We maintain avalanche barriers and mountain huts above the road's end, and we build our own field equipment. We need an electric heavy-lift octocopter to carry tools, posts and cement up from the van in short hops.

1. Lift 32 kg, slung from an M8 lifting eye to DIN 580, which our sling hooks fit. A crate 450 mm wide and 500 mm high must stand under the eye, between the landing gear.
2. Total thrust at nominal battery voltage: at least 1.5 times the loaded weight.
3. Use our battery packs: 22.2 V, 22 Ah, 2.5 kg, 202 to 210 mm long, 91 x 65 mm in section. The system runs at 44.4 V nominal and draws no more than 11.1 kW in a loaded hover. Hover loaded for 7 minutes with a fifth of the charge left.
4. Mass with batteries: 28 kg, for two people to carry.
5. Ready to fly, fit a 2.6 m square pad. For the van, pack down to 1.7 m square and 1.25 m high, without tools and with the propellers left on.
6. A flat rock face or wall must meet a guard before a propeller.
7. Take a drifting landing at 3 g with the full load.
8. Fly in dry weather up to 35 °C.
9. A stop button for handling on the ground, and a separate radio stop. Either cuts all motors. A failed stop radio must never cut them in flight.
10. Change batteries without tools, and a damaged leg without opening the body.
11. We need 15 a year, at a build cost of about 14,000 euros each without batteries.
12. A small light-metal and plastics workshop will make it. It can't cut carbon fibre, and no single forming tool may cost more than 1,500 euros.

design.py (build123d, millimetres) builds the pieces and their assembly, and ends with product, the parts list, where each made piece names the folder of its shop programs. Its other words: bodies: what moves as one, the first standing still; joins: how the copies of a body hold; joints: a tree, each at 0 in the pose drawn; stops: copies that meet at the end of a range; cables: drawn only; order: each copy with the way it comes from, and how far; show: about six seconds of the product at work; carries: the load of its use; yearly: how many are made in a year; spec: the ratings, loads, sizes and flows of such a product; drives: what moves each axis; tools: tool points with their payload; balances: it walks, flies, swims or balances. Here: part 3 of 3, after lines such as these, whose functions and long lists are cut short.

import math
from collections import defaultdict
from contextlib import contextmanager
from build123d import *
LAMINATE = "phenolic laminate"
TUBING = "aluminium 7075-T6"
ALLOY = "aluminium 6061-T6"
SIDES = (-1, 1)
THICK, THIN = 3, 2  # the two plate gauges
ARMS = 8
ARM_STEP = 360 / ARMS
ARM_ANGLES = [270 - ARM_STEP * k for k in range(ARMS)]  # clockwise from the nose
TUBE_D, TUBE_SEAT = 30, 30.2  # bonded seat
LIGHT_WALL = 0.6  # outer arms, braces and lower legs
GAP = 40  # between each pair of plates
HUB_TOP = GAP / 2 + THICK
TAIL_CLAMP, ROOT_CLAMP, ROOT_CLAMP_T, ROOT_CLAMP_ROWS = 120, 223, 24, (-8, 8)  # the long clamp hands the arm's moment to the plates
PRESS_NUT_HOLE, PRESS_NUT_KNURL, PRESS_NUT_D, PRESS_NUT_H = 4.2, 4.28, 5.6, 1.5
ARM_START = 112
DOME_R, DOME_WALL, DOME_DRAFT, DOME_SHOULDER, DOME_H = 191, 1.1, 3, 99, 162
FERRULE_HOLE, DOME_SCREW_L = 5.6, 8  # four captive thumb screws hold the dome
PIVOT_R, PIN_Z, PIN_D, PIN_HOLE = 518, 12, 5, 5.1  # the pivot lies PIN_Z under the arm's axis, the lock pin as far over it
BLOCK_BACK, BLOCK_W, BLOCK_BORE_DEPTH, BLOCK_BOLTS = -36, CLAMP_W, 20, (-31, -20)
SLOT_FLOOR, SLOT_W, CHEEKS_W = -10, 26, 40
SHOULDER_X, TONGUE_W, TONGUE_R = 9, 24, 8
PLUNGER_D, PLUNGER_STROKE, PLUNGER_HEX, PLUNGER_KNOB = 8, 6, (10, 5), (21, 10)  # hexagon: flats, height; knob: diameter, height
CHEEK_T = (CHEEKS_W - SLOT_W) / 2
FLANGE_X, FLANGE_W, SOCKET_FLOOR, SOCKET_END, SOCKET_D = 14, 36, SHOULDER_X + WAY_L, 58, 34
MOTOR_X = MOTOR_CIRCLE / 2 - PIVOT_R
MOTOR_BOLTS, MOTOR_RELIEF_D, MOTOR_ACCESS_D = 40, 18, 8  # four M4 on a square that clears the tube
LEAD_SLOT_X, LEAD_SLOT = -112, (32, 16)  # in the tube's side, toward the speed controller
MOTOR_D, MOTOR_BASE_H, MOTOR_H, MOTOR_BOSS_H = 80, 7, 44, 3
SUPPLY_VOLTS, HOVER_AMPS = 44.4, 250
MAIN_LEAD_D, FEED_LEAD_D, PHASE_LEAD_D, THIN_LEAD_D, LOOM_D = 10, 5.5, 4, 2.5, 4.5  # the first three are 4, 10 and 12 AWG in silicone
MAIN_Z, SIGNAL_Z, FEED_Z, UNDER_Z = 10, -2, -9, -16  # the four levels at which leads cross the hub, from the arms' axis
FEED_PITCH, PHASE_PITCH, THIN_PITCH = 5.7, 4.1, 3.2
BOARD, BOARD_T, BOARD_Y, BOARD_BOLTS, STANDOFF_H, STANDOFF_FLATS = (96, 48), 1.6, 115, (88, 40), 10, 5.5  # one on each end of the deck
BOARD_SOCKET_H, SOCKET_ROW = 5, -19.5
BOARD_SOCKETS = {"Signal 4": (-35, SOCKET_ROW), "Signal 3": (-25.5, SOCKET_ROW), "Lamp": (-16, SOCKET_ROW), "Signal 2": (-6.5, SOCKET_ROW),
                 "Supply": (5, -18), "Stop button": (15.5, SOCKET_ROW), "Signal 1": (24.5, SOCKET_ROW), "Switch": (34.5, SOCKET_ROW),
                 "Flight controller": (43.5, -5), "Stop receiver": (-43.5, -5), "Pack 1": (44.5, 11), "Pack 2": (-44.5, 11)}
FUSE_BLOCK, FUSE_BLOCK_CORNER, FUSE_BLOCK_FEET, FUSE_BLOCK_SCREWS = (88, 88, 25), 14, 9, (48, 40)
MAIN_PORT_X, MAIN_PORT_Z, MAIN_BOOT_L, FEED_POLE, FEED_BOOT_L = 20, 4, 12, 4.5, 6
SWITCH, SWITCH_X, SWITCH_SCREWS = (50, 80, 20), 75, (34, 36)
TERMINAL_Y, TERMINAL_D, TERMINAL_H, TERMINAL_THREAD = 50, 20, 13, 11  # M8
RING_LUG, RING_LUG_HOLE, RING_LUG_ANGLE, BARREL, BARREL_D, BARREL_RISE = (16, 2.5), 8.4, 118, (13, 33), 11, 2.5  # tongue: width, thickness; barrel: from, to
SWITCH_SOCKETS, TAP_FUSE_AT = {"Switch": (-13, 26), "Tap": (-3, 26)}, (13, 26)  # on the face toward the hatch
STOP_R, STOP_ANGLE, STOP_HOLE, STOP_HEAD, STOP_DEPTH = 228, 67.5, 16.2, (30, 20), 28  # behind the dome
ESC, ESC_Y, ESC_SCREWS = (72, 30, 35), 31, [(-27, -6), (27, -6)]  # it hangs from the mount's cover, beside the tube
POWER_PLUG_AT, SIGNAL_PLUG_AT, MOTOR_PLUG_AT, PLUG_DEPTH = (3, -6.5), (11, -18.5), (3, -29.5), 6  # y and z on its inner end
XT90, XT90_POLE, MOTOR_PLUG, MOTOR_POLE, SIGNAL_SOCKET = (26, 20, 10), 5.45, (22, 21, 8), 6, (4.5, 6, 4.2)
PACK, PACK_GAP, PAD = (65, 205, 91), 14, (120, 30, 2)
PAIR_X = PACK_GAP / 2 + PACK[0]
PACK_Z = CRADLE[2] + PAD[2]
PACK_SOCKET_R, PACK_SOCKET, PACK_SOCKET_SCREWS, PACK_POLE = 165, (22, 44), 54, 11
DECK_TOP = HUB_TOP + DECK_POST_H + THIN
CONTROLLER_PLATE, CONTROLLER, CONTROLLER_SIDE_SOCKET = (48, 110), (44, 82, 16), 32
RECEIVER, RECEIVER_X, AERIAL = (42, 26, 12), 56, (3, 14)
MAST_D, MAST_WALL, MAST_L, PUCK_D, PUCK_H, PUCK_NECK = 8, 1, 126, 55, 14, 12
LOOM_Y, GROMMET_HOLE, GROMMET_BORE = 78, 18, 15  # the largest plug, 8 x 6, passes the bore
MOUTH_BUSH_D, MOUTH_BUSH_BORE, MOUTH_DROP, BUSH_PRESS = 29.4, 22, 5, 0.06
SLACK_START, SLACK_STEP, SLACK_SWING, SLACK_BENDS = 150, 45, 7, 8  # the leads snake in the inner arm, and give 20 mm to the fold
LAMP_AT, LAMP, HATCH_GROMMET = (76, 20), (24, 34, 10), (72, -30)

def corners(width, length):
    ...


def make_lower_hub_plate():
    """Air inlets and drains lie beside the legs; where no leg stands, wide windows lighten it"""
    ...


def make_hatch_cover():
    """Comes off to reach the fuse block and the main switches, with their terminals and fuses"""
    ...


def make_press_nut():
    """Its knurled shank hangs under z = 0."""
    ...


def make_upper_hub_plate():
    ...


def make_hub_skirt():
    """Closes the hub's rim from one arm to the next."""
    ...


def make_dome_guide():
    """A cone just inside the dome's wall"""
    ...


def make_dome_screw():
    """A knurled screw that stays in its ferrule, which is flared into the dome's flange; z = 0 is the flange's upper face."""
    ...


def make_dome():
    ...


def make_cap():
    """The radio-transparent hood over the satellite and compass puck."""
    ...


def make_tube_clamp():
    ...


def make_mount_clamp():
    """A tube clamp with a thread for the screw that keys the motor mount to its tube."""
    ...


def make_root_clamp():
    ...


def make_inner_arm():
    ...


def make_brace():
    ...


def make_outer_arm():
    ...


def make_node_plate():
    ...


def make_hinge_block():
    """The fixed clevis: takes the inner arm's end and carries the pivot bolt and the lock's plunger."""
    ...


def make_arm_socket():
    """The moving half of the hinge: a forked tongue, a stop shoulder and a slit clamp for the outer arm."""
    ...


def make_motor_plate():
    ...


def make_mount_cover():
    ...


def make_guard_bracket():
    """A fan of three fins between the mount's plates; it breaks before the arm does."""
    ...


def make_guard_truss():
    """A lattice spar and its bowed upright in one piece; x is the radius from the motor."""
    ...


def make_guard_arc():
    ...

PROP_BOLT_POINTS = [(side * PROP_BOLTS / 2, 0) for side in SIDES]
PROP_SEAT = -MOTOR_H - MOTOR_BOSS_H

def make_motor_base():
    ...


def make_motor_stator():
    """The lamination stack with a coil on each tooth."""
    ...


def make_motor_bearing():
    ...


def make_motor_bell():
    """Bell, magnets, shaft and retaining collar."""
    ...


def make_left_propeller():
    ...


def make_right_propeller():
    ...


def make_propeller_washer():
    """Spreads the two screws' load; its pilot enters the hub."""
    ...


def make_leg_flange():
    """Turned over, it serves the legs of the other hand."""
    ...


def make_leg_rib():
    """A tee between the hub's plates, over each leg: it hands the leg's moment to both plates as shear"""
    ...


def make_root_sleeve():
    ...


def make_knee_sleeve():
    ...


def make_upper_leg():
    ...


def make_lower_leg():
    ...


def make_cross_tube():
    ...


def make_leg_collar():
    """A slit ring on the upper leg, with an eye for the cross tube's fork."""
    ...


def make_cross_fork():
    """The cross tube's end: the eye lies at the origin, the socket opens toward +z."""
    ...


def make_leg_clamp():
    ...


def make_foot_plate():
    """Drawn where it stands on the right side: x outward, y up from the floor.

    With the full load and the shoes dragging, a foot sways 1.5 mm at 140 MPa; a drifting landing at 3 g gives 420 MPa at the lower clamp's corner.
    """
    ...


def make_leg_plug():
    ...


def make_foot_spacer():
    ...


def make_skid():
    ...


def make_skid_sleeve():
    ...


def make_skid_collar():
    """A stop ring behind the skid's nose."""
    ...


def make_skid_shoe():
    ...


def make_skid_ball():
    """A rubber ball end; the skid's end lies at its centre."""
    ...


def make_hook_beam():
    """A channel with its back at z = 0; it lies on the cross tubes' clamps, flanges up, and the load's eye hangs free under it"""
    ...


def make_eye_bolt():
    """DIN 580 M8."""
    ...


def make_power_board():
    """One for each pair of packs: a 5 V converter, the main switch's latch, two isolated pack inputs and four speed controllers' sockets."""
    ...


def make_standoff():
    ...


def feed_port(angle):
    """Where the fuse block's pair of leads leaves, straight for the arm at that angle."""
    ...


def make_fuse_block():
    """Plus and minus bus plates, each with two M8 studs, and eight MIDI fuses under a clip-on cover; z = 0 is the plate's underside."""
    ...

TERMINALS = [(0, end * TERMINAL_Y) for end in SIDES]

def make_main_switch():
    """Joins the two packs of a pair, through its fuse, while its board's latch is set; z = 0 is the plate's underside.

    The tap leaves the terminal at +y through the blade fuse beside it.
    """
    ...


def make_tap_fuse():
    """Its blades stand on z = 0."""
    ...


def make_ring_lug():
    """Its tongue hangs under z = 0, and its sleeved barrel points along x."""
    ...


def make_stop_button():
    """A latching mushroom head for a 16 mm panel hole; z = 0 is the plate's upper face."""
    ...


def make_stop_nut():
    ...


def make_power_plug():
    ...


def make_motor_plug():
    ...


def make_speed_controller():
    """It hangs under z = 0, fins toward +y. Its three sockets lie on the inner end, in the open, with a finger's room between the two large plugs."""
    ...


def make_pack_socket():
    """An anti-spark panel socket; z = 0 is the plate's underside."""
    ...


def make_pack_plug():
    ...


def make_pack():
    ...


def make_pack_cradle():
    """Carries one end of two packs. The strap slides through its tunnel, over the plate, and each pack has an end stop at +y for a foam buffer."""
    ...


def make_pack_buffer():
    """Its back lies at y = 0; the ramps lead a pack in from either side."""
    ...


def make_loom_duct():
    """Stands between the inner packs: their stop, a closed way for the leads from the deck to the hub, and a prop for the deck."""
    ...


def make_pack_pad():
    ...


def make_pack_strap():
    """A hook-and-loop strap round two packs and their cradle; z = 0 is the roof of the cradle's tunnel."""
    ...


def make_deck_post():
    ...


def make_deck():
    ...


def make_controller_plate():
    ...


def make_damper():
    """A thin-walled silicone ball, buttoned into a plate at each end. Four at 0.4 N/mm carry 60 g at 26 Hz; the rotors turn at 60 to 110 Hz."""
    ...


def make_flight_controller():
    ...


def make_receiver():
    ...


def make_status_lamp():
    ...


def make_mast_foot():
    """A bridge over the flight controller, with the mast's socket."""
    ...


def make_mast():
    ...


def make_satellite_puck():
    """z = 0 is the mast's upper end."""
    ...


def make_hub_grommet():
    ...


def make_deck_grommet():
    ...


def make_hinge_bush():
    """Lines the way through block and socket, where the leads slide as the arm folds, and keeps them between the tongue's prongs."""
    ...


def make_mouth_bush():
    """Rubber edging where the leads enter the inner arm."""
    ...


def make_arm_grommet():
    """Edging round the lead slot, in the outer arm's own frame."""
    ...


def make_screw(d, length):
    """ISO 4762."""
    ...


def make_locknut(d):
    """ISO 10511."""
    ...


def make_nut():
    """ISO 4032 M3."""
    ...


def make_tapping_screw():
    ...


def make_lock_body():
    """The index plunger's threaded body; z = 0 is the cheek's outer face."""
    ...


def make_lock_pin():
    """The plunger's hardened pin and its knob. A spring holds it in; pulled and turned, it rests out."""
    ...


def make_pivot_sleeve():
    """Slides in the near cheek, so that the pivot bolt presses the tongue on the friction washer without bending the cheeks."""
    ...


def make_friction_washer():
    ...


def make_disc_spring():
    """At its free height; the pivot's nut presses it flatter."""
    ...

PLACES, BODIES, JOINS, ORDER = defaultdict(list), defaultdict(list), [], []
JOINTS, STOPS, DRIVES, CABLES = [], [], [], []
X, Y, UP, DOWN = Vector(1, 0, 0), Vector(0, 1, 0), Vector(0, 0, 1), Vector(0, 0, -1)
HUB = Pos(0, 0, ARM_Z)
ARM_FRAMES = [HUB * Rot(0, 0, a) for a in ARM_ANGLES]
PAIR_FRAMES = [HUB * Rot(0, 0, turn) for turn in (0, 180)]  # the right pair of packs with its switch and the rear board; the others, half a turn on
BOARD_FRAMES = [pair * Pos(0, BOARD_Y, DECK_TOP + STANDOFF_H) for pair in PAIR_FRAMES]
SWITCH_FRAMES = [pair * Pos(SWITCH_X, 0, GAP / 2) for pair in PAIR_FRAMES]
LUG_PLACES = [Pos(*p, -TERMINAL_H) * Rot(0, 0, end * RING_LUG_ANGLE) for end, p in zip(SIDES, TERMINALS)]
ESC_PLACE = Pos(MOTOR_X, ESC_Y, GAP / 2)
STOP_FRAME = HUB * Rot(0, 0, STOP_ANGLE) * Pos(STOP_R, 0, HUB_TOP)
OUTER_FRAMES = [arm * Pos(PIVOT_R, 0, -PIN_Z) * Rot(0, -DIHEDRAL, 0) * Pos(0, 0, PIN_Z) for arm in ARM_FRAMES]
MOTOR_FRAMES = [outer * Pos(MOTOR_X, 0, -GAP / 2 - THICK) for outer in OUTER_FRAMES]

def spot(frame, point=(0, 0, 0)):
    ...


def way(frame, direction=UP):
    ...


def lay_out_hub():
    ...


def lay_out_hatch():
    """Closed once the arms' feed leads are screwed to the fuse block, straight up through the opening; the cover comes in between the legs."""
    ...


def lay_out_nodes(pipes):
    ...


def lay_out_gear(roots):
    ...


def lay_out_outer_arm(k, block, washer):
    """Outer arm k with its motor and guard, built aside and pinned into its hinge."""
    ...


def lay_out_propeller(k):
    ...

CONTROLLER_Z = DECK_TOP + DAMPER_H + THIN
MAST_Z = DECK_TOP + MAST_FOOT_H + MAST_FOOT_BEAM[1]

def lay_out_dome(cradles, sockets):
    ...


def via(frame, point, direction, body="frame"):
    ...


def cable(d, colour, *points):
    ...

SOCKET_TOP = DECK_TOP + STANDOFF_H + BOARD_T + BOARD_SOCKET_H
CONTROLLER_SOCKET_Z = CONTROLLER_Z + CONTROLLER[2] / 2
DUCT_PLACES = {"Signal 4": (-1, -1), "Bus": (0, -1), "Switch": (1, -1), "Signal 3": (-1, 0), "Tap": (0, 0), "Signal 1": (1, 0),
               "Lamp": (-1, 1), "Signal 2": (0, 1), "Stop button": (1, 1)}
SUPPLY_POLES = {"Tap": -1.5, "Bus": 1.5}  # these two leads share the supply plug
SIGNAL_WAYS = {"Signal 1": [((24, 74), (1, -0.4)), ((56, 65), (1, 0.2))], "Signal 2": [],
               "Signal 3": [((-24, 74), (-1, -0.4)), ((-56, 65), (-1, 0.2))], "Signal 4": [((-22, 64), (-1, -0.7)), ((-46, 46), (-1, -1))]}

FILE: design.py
def board_socket(board, name, shift=0):
    """A lead's end in an upright socket of that board."""
    x, y = BOARD_SOCKETS[name]
    return via(PAIR_FRAMES[board], (x + shift, BOARD_Y + y, SOCKET_TOP), UP)


def down_the_duct(board, name):
    """From a socket of that board, over its edge and down through both grommets into the hub."""
    pair, shift = PAIR_FRAMES[board], SUPPLY_POLES.get(name, 0)
    socket = "Supply" if shift else name
    start = Vector(*BOARD_SOCKETS[socket], SOCKET_TOP) + (shift, BOARD_Y)
    end = Vector(DUCT_PLACES[name][0] * THIN_PITCH, LOOM_Y + DUCT_PLACES[name][1] * THIN_PITCH, SOCKET_TOP)
    rise = 9 + 3 * (1 - DUCT_PLACES[name][1])
    return [board_socket(board, socket, shift), via(pair, (start + end) / 2 + UP * rise, end - start), via(pair, end, DOWN),
            via(pair, (end.X, end.Y, GAP / 2 - 2), DOWN)]


def wire_arm(k):
    """Two feed leads and the signal lead run together from the hub to the speed controller; three phase leads go on to the motor."""
    arm, outer, body, angle = ARM_FRAMES[k], OUTER_FRAMES[k], f"arm {k + 1}", ARM_ANGLES[k]
    slot, sockets = outer * Pos(MOTOR_X + LEAD_SLOT_X, 0), outer * ESC_PLACE * Pos(PLUG_DEPTH - ESC[0] / 2, 0)

    def through_arm(y, z):
        slack = [(SLACK_START + m * SLACK_STEP, y, z + SLACK_SWING * (-1) ** m) for m in range(SLACK_BENDS)]
        points = [(ARM_START, y, z - MOUTH_DROP), *slack, (PIVOT_R + BLOCK_BACK + BLOCK_BORE_DEPTH, y, z), (PIVOT_R + SLOT_FLOOR, y, z)]
        return [via(arm, point, X) for point in points] + [via(outer, (x, y, z), X, body) for x in (SHOULDER_X, SOCKET_END)]

    def out_of_slot(y, x):
        return [via(slot, (x - 30, y, 0), X, body), via(slot, (x, (TUBE_D - LIGHT_WALL) / 2, 0), (1, 1, 0), body)]

    for side, colour in zip(SIDES, ("black", "red")):
        y = side * FEED_PITCH / 2
        cable(FEED_LEAD_D, colour, via(arm, (feed_port(angle) + FEED_BOOT_L, side * FEED_POLE, FEED_Z), X), *through_arm(y, -1.5),
              *out_of_slot(y, 3 - 4.5 * side), via(sockets, (-XT90[0], POWER_PLUG_AT[0] + side * XT90_POLE, POWER_PLUG_AT[1]), X, body))
    board, place = divmod(round(angle / ARM_STEP - 1) % ARMS, ARMS // 2)
    signal = f"Signal {place + 1}"
    across_hub = [via(PAIR_FRAMES[board], (*point, SIGNAL_Z), (*direction, 0)) for point, direction in SIGNAL_WAYS[signal]]
    cable(THIN_LEAD_D, "black", *down_the_duct(board, signal), *across_hub, *through_arm(0, 2), via(outer, (SOCKET_END + 30, 6, 5), X, body),
          *out_of_slot(8, -9), via(sockets, (-60, SIGNAL_PLUG_AT[0], SIGNAL_PLUG_AT[1] - 2), X, body), via(sockets, (0, *SIGNAL_PLUG_AT), X, body))
    inlet = MOTOR_FRAMES[k] * Pos(-MOTOR_D / 2, 0, -4)
    for n, colour in enumerate(("red", "white", "black"), -1):
        start = sockets * Pos(-MOTOR_PLUG[0], MOTOR_PLUG_AT[0] + n * MOTOR_POLE, MOTOR_PLUG_AT[1])
        end = inlet * Pos(-12, -n * PHASE_PITCH)
        span = (start.inverse() * end).position
        cable(PHASE_LEAD_D, colour, via(start, (0, 0, 0), -X, body), via(start, span / 2 - X * span.length / 2, span, body),
              via(end, (0, 0, 0), X, body), via(inlet, (0, -n * PHASE_PITCH, 0), X, body))


def wire_pair(board):
    """One series pair of packs, side by side, with its main switch and its power board; the other lies half a turn on."""
    pair, switch, pack_top = PAIR_FRAMES[board], SWITCH_FRAMES[board], HUB_TOP + PACK_Z + PACK[2]
    for end, lug in zip(SIDES, LUG_PLACES):  # the outer pack is the lower one, and plugs in at +y
        socket, pack_x = pair * Rot(0, 0, end * (90 - ARM_STEP / 2)) * Pos(PACK_SOCKET_R, 0), PAIR_X + end * 16
        for pole in SIDES:
            cable(MAIN_LEAD_D, "red" if pole * end > 0 else "black", via(pair, (pack_x + pole * 6, end * PACK[1] / 2, pack_top - 10), (0, end, -0.3)),
                  via(socket, (0, -pole * end * PACK_POLE, GAP / 2 + 31), DOWN))
        cable(MAIN_LEAD_D, "black" if end > 0 else "red", via(socket, (-PACK_SOCKET[0] / 2, end * PACK_POLE, MAIN_Z), -X),
              via(socket, (TAIL_CLAMP - PACK_SOCKET_R, end * PACK_POLE, MAIN_Z), -X),
              via(pair, (MAIN_PORT_X, end * (FUSE_BLOCK[1] / 2 + MAIN_BOOT_L), MAIN_PORT_Z), Y * -end))
        cable(MAIN_LEAD_D, "yellow", via(socket, (-PACK_SOCKET[0] / 2, -end * PACK_POLE, MAIN_Z), -X), via(switch * lug, (BARREL[1], 0, BARREL_RISE), -X))
    for side, name in zip(SIDES, ("Pack 2", "Pack 1")):  # the two packs whose leads lie at this end
        y, z = BOARD_Y + BOARD_SOCKETS[name][1], SOCKET_TOP - BOARD_SOCKET_H / 2
        cable(THIN_LEAD_D, "black", via(pair, (side * PAIR_X + 16, PACK[1] / 2 - 8, pack_top), UP),
              via(pair, (side * 68, y - 14, z - 3), (-side * 0.2, 1, 0.3)), via(pair, (side * BOARD[0] / 2, y, z), X * -side))
    for n, (name, colour) in enumerate((("Switch", "yellow"), ("Tap", "red"))):  # under the feed leads, to the switch's two sockets
        x, y = SWITCH_SOCKETS[name]
        cable(THIN_LEAD_D, colour, *down_the_duct(board, name), via(pair, (20, 62 + 7 * n, SIGNAL_Z - 6 - 2 * n), (1, -0.9, -0.8)),
              via(switch, (x - 12, y + 12, UNDER_Z - GAP / 2), (1, -1, 0)), via(switch, (x, y, -SWITCH[2]), UP))
    cable(THIN_LEAD_D, "red", *down_the_duct(board, "Bus"), *[via(pair, (0, FUSE_BLOCK[1] / 2 + out, MAIN_PORT_Z), -Y) for out in (16, 0)])
    x, y = BOARD_SOCKETS["Flight controller"]
    cable(LOOM_D, "black", board_socket(board, "Flight controller"), via(pair, (x, BOARD_Y + y - 16, SOCKET_TOP + 15), -Y),
          via(pair, (22, 66, CONTROLLER_SOCKET_Z + 4), (-1, -0.8, -0.1)), via(pair, (4, CONTROLLER[1] / 2 - 1, CONTROLLER_SOCKET_Z), -Y))
    round_block = [via(HUB, (x, y, UNDER_Z - 4), direction) for x, y, direction in ((-48, -66, (-0.4, 1, 0)), (-52, 36, Y), (0, 89, (1, 0.1, 0)))] * board
    cable(THIN_LEAD_D, "yellow", *down_the_duct(board, "Stop button"), via(pair, (24, 88, SIGNAL_Z - 3), (1, 0.2 - board * 0.6, -0.6)), *round_block,
          via(STOP_FRAME, (-100, 4 * board, UNDER_Z + 2 - HUB_TOP), X), via(STOP_FRAME, (-50, 4 * board, UNDER_Z + 2 - HUB_TOP), X),
          via(STOP_FRAME, (-7, 4 * board, 4 - STOP_DEPTH), X))
    x, y = BOARD_SOCKETS["Stop receiver"]
    over_deck = [via(pair, (-26, 61, DECK_TOP + 5), X), via(pair, (36, 61, DECK_TOP + 5), X)] * board
    cable(THIN_LEAD_D, "yellow", board_socket(board, "Stop receiver"), via(pair, (x, BOARD_Y + y - 12, SOCKET_TOP + 9), -Y),
          via(pair, (x, 76, DECK_TOP + 12), (0, -1, -0.6)), *over_deck, via(pair, (SIDES[board] * RECEIVER_X, RECEIVER[0] / 2, DECK_TOP + 6), -Y))


def wire_accessories():
    under, (x, y) = -HUB_TOP - THIN, HATCH_GROMMET
    cable(3, "black", via(HUB, (RECEIVER_X, RECEIVER[0] / 2, DECK_TOP + 6), Y),
          via(HUB, (RECEIVER_X - 14, CONTROLLER_SIDE_SOCKET + 4, DECK_TOP + 14), (-1, 0, 0.5)),
          via(HUB, (CONTROLLER[0] / 2, CONTROLLER_SIDE_SOCKET, CONTROLLER_SOCKET_Z), -X))
    cable(3.5, "black", via(HUB, (0, 20, MAST_Z + MAST_L), DOWN), via(HUB, (0, 24, CONTROLLER_Z + CONTROLLER[2]), DOWN))
    # The lamp's lead lies loose on the hatch cover, and lets it down by 80 mm.
    cable(THIN_LEAD_D, "black", *down_the_duct(1, "Lamp"), via(HUB, (22, -86, FEED_Z), (1, 0, -0.9)), via(HUB, (46, -72, UNDER_Z - 2), (0.6, 1, 0)),
          via(HUB, (x - 10, y - 14, UNDER_Z - 1), (0.6, 1, 0)), via(HUB, (x, y, under - 1), (0, 0.3, -1)),
          via(HUB, (x + 2, y + 12, under - 10), Y), via(HUB, (LAMP_AT[0], LAMP_AT[1] - LAMP[1] / 2, under - 7), Y))


CRADLES, INNER_ARMS, ROOT_SLEEVES, PACK_SOCKETS = lay_out_hub()
HINGES = lay_out_nodes(INNER_ARMS)
EYE, LOAD_POINT = lay_out_gear(ROOT_SLEEVES)
for index in range(ARMS):
    lay_out_outer_arm(index, *HINGES[index])
    wire_arm(index)
lay_out_hatch()
for index in range(ARMS):
    lay_out_propeller(index)
lay_out_dome(CRADLES, PACK_SOCKETS)
for index in range(len(BOARD_FRAMES)):
    wire_pair(index)
wire_accessories()


def copies(piece, shape):
    return [at * shape for at in PLACES[piece]]


if __name__ == "__main__":
    assembly = Compound(children=[
        *copies("Lower hub plate", make_lower_hub_plate()),  # Lower hub plate
        *copies("Press nut", make_press_nut()),  # Press nut
        *copies("Leg flange", make_leg_flange()),  # Leg flange
        *copies("Root sleeve", make_root_sleeve()),  # Root sleeve
        *copies("Leg rib", make_leg_rib()),  # Leg rib
        *copies("Speed controller", make_speed_controller()),  # Speed controller
        *copies("Inner arm", make_inner_arm()),  # Inner arm
        *copies("Tube clamp", make_tube_clamp()),  # Tube clamp
        *copies("Root clamp", make_root_clamp()),  # Root clamp
        *copies("Mouth bush", make_mouth_bush()),  # Mouth bush
        *copies("Hub skirt", make_hub_skirt()),  # Hub skirt
        *copies("Upper hub plate", make_upper_hub_plate()),  # Upper hub plate
        *copies("Pack socket", make_pack_socket()),  # Pack socket
        *copies("Pack cradle", make_pack_cradle()),  # Pack cradle
        *copies("Dome guide", make_dome_guide()),  # Dome guide
        *copies("Loom duct", make_loom_duct()),  # Loom duct
        *copies("Fuse block", make_fuse_block()),  # Fuse block
        *copies("Main switch", make_main_switch()),  # Main switch
        *copies("Ring lug", make_ring_lug()),  # Ring lug
        *copies("Tap fuse", make_tap_fuse()),  # Tap fuse
        *copies("Stop button", make_stop_button()),  # Stop button
        *copies("Stop nut", make_stop_nut()),  # Stop nut
        *copies("Standoff", make_standoff()),  # Standoff
        *copies("Deck post", make_deck_post()),  # Deck post
        *copies("Hub grommet", make_hub_grommet()),  # Hub grommet
        *copies("Hinge block", make_hinge_block()),  # Hinge block
        *copies("Node plate", make_node_plate()),  # Node plate
        *copies("Brace", make_brace()),  # Brace
        *copies("Upper leg", make_upper_leg()),  # Upper leg
        *copies("Leg collar", make_leg_collar()),  # Leg collar
        *copies("Knee sleeve", make_knee_sleeve()),  # Knee sleeve
        *copies("Lower leg", make_lower_leg()),  # Lower leg
        *copies("Leg clamp", make_leg_clamp()),  # Leg clamp
        *copies("Leg plug", make_leg_plug()),  # Leg plug
        *copies("Foot plate", make_foot_plate()),  # Foot plate
        *copies("Foot spacer", make_foot_spacer()),  # Foot spacer
        *copies("Skid sleeve", make_skid_sleeve()),  # Skid sleeve
        *copies("Skid shoe", make_skid_shoe()),  # Skid shoe
        *copies("Skid", make_skid()),  # Skid
        *copies("Skid collar", make_skid_collar()),  # Skid collar
        *copies("Skid ball", make_skid_ball()),  # Skid ball
        *copies("Cross tube", make_cross_tube()),  # Cross tube
        *copies("Cross fork", make_cross_fork()),  # Cross fork
        *copies("Hook beam", make_hook_beam()),  # Hook beam
        *copies("Eye bolt", make_eye_bolt()),  # Eye bolt
        *copies("Motor plate", make_motor_plate()),  # Motor plate
        *copies("Outer arm", make_outer_arm()),  # Outer arm
        *copies("Mount clamp", make_mount_clamp()),  # Mount clamp
        *copies("Arm grommet", make_arm_grommet()),  # Arm grommet
        *copies("Guard bracket", make_guard_bracket()),  # Guard bracket
        *copies("Mount cover", make_mount_cover()),  # Mount cover
        *copies("Motor base", make_motor_base()),  # Motor base
        *copies("Motor stator", make_motor_stator()),  # Motor stator
        *copies("Motor bearing", make_motor_bearing()),  # Motor bearing
        *copies("Motor bell", make_motor_bell()),  # Motor bell
        *copies("Guard truss", make_guard_truss()),  # Guard truss
        *copies("Guard arc", make_guard_arc()),  # Guard arc
        *copies("Arm socket", make_arm_socket()),  # Arm socket
        *copies("Hinge bush", make_hinge_bush()),  # Hinge bush
        *copies("Friction washer", make_friction_washer()),  # Friction washer
        *copies("Pivot sleeve", make_pivot_sleeve()),  # Pivot sleeve
        *copies("Disc spring", make_disc_spring()),  # Disc spring
        *copies("Lock body", make_lock_body()),  # Lock body
        *copies("Lock pin", make_lock_pin()),  # Lock pin
        *copies("Power board", make_power_board()),  # Power board
        *copies("Power plug", make_power_plug()),  # Power plug
        *copies("Motor plug", make_motor_plug()),  # Motor plug
        *copies("Hatch cover", make_hatch_cover()),  # Hatch cover
        *copies("Status lamp", make_status_lamp()),  # Status lamp
        *copies("Left propeller", make_left_propeller()),  # Left propeller
        *copies("Propeller washer", make_propeller_washer()),  # Propeller washer
        *copies("Right propeller", make_right_propeller()),  # Right propeller
        *copies("Pack pad", make_pack_pad()),  # Pack pad
        *copies("Pack buffer", make_pack_buffer()),  # Pack buffer
        *copies("Deck", make_deck()),  # Deck
        *copies("Deck grommet", make_deck_grommet()),  # Deck grommet
        *copies("Damper", make_damper()),  # Damper
        *copies("Controller plate", make_controller_plate()),  # Controller plate
        *copies("Flight controller", make_flight_controller()),  # Flight controller
        *copies("Receiver", make_receiver()),  # Receiver
        *copies("Stop receiver", make_receiver()),  # Stop receiver
        *copies("Mast foot", make_mast_foot()),  # Mast foot
        *copies("Mast", make_mast()),  # Mast
        *copies("Satellite puck", make_satellite_puck()),  # Satellite puck
        *copies("Pack", make_pack()),  # Pack
        *copies("Pack strap", make_pack_strap()),  # Pack strap
        *copies("Pack plug", make_pack_plug()),  # Pack plug
        *copies("Dome", make_dome()),  # Dome
        *copies("Cap", make_cap()),  # Cap
        *copies("Dome screw", make_dome_screw()),  # Dome screw
        *copies("Tapping screw", make_tapping_screw()),  # Tapping screw
        *copies("Locknut M3", make_locknut(3)),  # Locknut M3
        *copies("Locknut M4", make_locknut(4)),  # Locknut M4
        *copies("Locknut M5", make_locknut(5)),  # Locknut M5
        *copies("Locknut M8", make_locknut(8)),  # Locknut M8
        *copies("Nut M3", make_nut()),  # Nut M3
        *copies("Screw M3x6", make_screw(3, 6)),  # Screw M3x6
        *copies("Screw M3x8", make_screw(3, 8)),  # Screw M3x8
        *copies("Screw M3x10", make_screw(3, 10)),  # Screw M3x10
        *copies("Screw M3x25", make_screw(3, 25)),  # Screw M3x25
        *copies("Screw M3x50", make_screw(3, 50)),  # Screw M3x50
        *copies("Screw M4x6", make_screw(4, 6)),  # Screw M4x6
        *copies("Screw M4x8", make_screw(4, 8)),  # Screw M4x8
        *copies("Screw M4x10", make_screw(4, 10)),  # Screw M4x10
        *copies("Screw M4x16", make_screw(4, 16)),  # Screw M4x16
        *copies("Screw M4x20", make_screw(4, 20)),  # Screw M4x20
        *copies("Screw M4x40", make_screw(4, 40)),  # Screw M4x40
        *copies("Screw M4x50", make_screw(4, 50)),  # Screw M4x50
        *copies("Screw M4x60", make_screw(4, 60)),  # Screw M4x60
        *copies("Screw M5x12", make_screw(5, 12)),  # Screw M5x12
        *copies("Screw M5x20", make_screw(5, 20)),  # Screw M5x20
        *copies("Screw M5x25", make_screw(5, 25)),  # Screw M5x25
        *copies("Screw M5x50", make_screw(5, 50)),  # Screw M5x50
        *copies("Screw M8x12", make_screw(8, 12)),  # Screw M8x12
    ])

MOTOR = "brushless outrunner motor 80 x 45, 180 rpm/V, 52 V 74 A"
PLUNGER = "mini index plunger M8 with 5 x 6 pin, spring and rest position"
CARBON, BLACK_ALLOY = "#1e201c plastic", "#1c1d1b anodised"


def made(piece, material, finish, **more):
    return {piece: {"folder": piece.lower().replace(" ", "_"), "material": material, "finish": finish, **more}}


def bought(piece, name, finish, grams, **more):
    return {piece: {"bought": name, "finish": finish, "grams": grams, **more}}


def thread(d, pitch, start, end, male=False):
    return {"male": male, "d": d, "pitch": pitch, "from": list(start), "to": list(end)}


PIECES = {}
for name in ("Lower hub plate", "Upper hub plate", "Node plate", "Motor plate", "Mount cover", "Guard arc", "Hatch cover", "Deck", "Controller plate"):
    PIECES |= made(name, LAMINATE, CARBON)
for name in ("Inner arm", "Outer arm", "Brace", "Upper leg", "Lower leg", "Cross tube", "Skid", "Mast", "Guard truss"):
    PIECES |= made(name, TUBING, "#272923 anodised")
for name in ("Tube clamp", "Mount clamp", "Root clamp", "Leg clamp", "Arm socket", "Leg rib", "Deck post", "Propeller washer", "Leg flange",
             "Root sleeve", "Knee sleeve", "Leg collar", "Cross fork", "Foot spacer", "Skid sleeve", "Skid collar", "Hook beam"):
    PIECES |= made(name, ALLOY, BLACK_ALLOY)
for name in PLACES:
    if name.startswith(("Screw M", "Locknut M")):
        kind, size = name.split()
        PIECES[name] = {"bought": f"{'ISO4762' if kind == 'Screw' else 'ISO10511'} {size}", "finish": "stainless steel"}
PIECES |= {
    **made("Foot plate", TUBING, BLACK_ALLOY),
    **made("Hinge block", ALLOY, "#6a181a anodised"),
    **made("Guard bracket", "PA12", "#1f1f1c plastic"),
    **made("Hub skirt", "PA12", "#33322a paint"),
    **made("Cap", "PA12", "#0b0c0b paint"),
    **made("Mast foot", "PA12", "black plastic"),
    **made("Pack cradle", "PA12", "black plastic"),
    **made("Loom duct", "PA12", "black plastic"),
    **made("Dome guide", "PA12", "black plastic"),
    **made("Dome", "ABS", "#0b0c0b plastic"),
    **made("Pack pad", "rubber EPDM", "black rubber"),
    **made("Pack buffer", "foam", "black foam"),
    **made("Power board", "FR4", "green plastic"),
    "Screw M5x50": {"bought": "ISO4762 M5x50", "finish": "zinc steel"},  # the pivot bolts, class 10.9
    "Nut M3": {"bought": "ISO4032 M3", "finish": "stainless steel"},
    "Tapping screw": {"bought": "TAPPING 2.9x9.5", "finish": "stainless steel"},
    **bought("Lock body", PLUNGER, "stainless steel", 6, material="stainless steel 303", threads=[thread(PLUNGER_D, 1.25, (0, 0, 0), (0, 0, -CHEEK_T), True)]),
    **bought("Lock pin", PLUNGER, "#7a1a1c plastic", 7, material="stainless steel 420"),
    **bought("Friction washer", "fibre friction washer 15 x 5.1 x 1", "#3a2a20 plastic", 0.3, material="phenolic laminate"),
    **bought("Pivot sleeve", "spacer sleeve 10 x 5.1 x 8", "stainless steel", 3.7, material="stainless steel 303"),
    **bought("Disc spring", "disc spring 15 x 5.2 x 0.7, 800 N", "stainless steel", 0.9, material="stainless spring steel 301", flexible=True),
    **bought("Dome screw", "captive knurled panel screw M3 with flare-in ferrule", "black paint", 4, material="stainless steel 303",
             threads=[thread(3, 0.5, (0, 0, -DOME_WALL), (0, 0, -DOME_SCREW_L), True)]),
    **bought("Eye bolt", "eye bolt DIN 580 M8", "zinc steel", 60, material="steel C45", threads=[thread(8, 1.25, (0, 0, 0), (0, 0, 13), True)]),
    **bought("Motor base", MOTOR, "#141514 paint", 85, threads=[thread(4, 0.7, (*p, 0), (*p, -MOTOR_BASE_H)) for p in corners(MOTOR_BOLTS, MOTOR_BOLTS)]),
    **bought("Motor stator", MOTOR, "copper", 250),
    **bought("Motor bearing", MOTOR, "steel", 10),
    **bought("Motor bell", MOTOR, "#141514 paint", 195, threads=[thread(4, 0.7, (*p, PROP_SEAT), (*p, PROP_SEAT + 7)) for p in PROP_BOLT_POINTS]),
    **bought("Left propeller", "carbon propeller 23 x 8.8 inch, anticlockwise", "#2c2e28 plastic", 62, material="carbon fibre"),
    **bought("Right propeller", "carbon propeller 23 x 8.8 inch, clockwise", "#2c2e28 plastic", 62, material="carbon fibre"),
    **bought("Speed controller", "sealed brushless speed controller 52 V 80 A with heat sink, isolated throttle input and temperature telemetry",
             "#141514 paint", 120, threads=[thread(3, 0.5, (*p, 0), (*p, -7)) for p in ESC_SCREWS]),
    **bought("Fuse block", "covered fuse block 58 V 600 A with minus bar, eight 100 A MIDI fuses and two 1 A sense fuses", "black plastic", 340,
             threads=[thread(3, 0.5, (*p, 0), (*p, -7)) for p in corners(*FUSE_BLOCK_SCREWS)]),
    **bought("Power plug", "XT90 plug 90 A", "black plastic", 8),
    **bought("Motor plug", "keyed three-pole plug 80 A", "black plastic", 7),
    **bought("Ring lug", "crimp ring lug 4 AWG M8 with sleeve", "tin", 10, material="copper"),
    **bought("Tap fuse", "miniature blade fuse 58 V 2 A, breaks 1 kA", "grey plastic", 0.6),
    **bought("Stop button", "latching emergency stop button 16 mm, two break contacts 24 V 1 A", "red plastic", 18,
             threads=[thread(16, 1, (0, 0, 0), (0, 0, -12), True)]),
    **bought("Stop nut", "panel nut M16 x 1", "black plastic", 1, material="PA6", threads=[thread(16, 1, (0, 0, 0), (0, 0, -4))]),
    **bought("Stop receiver", "two-channel radio stop receiver 920 MHz 5 V 0.5 W with normally open start and stop contacts for two circuits", "black plastic", 18),
    **bought("Standoff", "hexagon standoff M3 x 10", "nickel", 1.3, material="brass C360", threads=[thread(3, 0.5, (0, 0, 0), (0, 0, STANDOFF_H))]),
    **bought("Press nut", "knurled broaching nut M3 for laminates", "stainless steel", 0.3, material="stainless steel 303",
             threads=[thread(3, 0.5, (0, 0, -PRESS_NUT_H), (0, 0, PRESS_NUT_H))]),
    **bought("Main switch", "solid-state battery switch 60 V 350 A with isolated enable input, precharge, Hall current sensor, 350 A bolt-down fuse and fused tap",
             "dark grey paint", 180, threads=[thread(3, 0.5, (*p, 0), (*p, -7)) for p in corners(*SWITCH_SCREWS)]
             + [thread(8, 1.25, (*p, -TERMINAL_H), (*p, TERMINAL_THREAD - TERMINAL_H)) for p in TERMINALS]),
    **bought("Pack", "lithium polymer battery pack 6S 22.2 V 22 Ah 25C with balancer, protection, thermistor and serial data lead", "#20304e plastic", 2500),
    **bought("Pack socket", "anti-spark panel socket 60 V 350 A", "black plastic", 44,
             threads=[thread(3, 0.5, (0, side * PACK_SOCKET_SCREWS / 2, 0), (0, side * PACK_SOCKET_SCREWS / 2, -5)) for side in SIDES]),
    **bought("Pack plug", "anti-spark plug 60 V 350 A", "yellow plastic", 40),
    **bought("Pack strap", "hook-and-loop strap 20 x 600", "black fabric", 10, material="fabric", flexible=True),
    **bought("Damper", "hollow silicone damper ball 14 x 12, 0.4 N/mm", "blue rubber", 0.7, material="silicone"),
    **bought("Flight controller", "flight controller with gyros, accelerometers and barometer 5 V 2.5 W", "dark grey plastic", 45),
    **bought("Receiver", "seven-channel radio receiver 2.4 GHz 5 V 0.5 W", "black plastic", 12),
    **bought("Satellite puck", "satellite antenna and compass 5 V 0.5 W", "white plastic", 35),
    **bought("Status lamp", "status lamp module 5 V 1 W", "black plastic", 12),
    **bought("Skid ball", "rubber ball end 28 for 16 tube", "black rubber", 10, material="rubber EPDM"),

    **bought("Skid shoe", "rubber buffer ring 38 x 20 x 14, 70 Shore", "black rubber", 13, material="rubber EPDM"),
    **bought("Leg plug", "rubber end plug for 40 x 0.6 tube", "black rubber", 9, material="rubber EPDM"),
    **bought("Hinge bush", "flanged nylon cable bush 16 x 13 x 6", "black plastic", 1, material="PA6"),
    **bought("Mouth bush", "rubber cable bush for 30 x 0.8 tube", "black rubber", 3, material="rubber EPDM"),
    **bought("Hub grommet", "rubber grommet 18 x 15 for 3 mm", "black rubber", 1, material="rubber EPDM"),
    **bought("Deck grommet", "rubber grommet 18 x 15 for 2 mm", "black rubber", 1, material="rubber EPDM"),
    **bought("Arm grommet", "oblong rubber grommet 32 x 16", "black rubber", 1, material="rubber EPDM"),
}

PAYLOAD_KG, PEAK_THRUST = 32, 132
SPIN = {f"rotor {k + 1}": (1 if k % 2 == 0 else -1) for k in range(ARMS)}

product = {
    "name": "Heavy-lift octocopter",
    "yearly": 15,
    "pieces": PIECES,
    "bodies": dict(BODIES),
    "joins": JOINS,
    "joints": JOINTS,
    "stops": STOPS,
    "drives": DRIVES,
    "tools": [{"on": EYE, "at": LOAD_POINT, "payload_kg": PAYLOAD_KG}],
    "carries": [{"on": [EYE], "newtons": round(PAYLOAD_KG * 9.81)}],
    "balances": True,
    # Supply rails
    #   44.4 V: two series pairs of 6S 22 Ah packs; 250 A in a loaded hover, 590 A with all motors at their peak, half of it in each pair.
    #           Packs, 350 A plugs, main switches and the 600 A fuse block are joined by 4 AWG leads. The yellow ones join the two packs of a
    #           pair through its main switch and 350 A fuse; one pair alone can carry the loaded hover.
    #   22.2 V, twice: a tap on each pair's lower pack, ahead of its main switch, feeds that pair's power board with 0.3 A. Its 2 A fuse sits at
    #           the source, in the switch; it runs alone in a 22 AWG lead to a 3 A socket, and returns to the minus bar in the bus sense lead.
    #   5 V, 3 A, twice: each power board's converter feeds its own supply inlet on the flight controller and on the stop receiver; both run on either.
    # Loads
    #   Motors 1 to 8: each has its own 100 A fuse, 10 AWG leads through the arm and its hinge, and an XT90 plug on the 80 A controller in its mount.
    #           Beside them runs an isolated signal lead from a power board: throttle out; speed, current and temperature back, so that a hot
    #           controller is reported. Three short phase leads join the motor by a keyed plug. They have no brakes or encoders.
    #   Flight controller: one loom from each power board, with 5 V, four throttle signals and their telemetry, the pair's current, the bus voltage,
    #           two packs' data and the lamp's signal.
    #   Packs: each sends its cell voltages and temperature by a two-core lead to an optocoupler of its own on the nearer board. No core of it
    #           meets the board's ground or another pack, so an upper pack may stand 25 V above them.
    #   Receiver and satellite puck: 5 V and data, one lead each from the flight controller.
    #   Stop button and stop receiver: one lead to each power board. Status lamp (5 V): one lead to the front board.
    #           On each board the button, the receiver, and the lamp with the switch's current sensor have a resettable fuse each.
    # Stopping: each main switch follows a latch on its own board, in a lead of its own; the flight controller has no part in it. The latches wake
    #   cleared, so packs and dome are fitted with the drives dead. The pilot releases the button, walks clear, sets them with a pulse of the stop
    #   receiver's start contacts and arms by radio. From then on they hold themselves: a receiver that resets, browns out, shorts its supply or is
    #   unplugged changes nothing. Only an active command clears them, which must close the stop contacts of both its channels, in series.
    #   The button takes the latches' supply away, and cuts within 0.1 s; a bounce of 10 ms is bridged. Either stop cuts all eight drives.
    # Cooling: each speed controller stands in the air that its own rotor draws in, about 6 m/s over 130 cm2 of fins: 28 W and 40 K in a loaded
    #   hover. The hub needs no fan: a main switch gives off 7 W, and warms by 30 K at most in a flight.
    "cables": CABLES,
    "order": ORDER,
    "show": [{"move": {rotor: hand * 90 for rotor, hand in SPIN.items()}, "seconds": 1.5},
             {"move": {rotor: hand * 1170 for rotor, hand in SPIN.items()}, "seconds": 4.5, "steady": True}],
    "spec": {"grams": 28000, "size": [2300, 2300, None], "volts": SUPPLY_VOLTS, "watts": round(SUPPLY_VOLTS * HOVER_AMPS, -2),
             "loads": [{"on": "Motor plate-1", "newtons": PEAK_THRUST, "way": way(MOTOR_FRAMES[0]), "at": spot(MOTOR_FRAMES[0])}]},
}
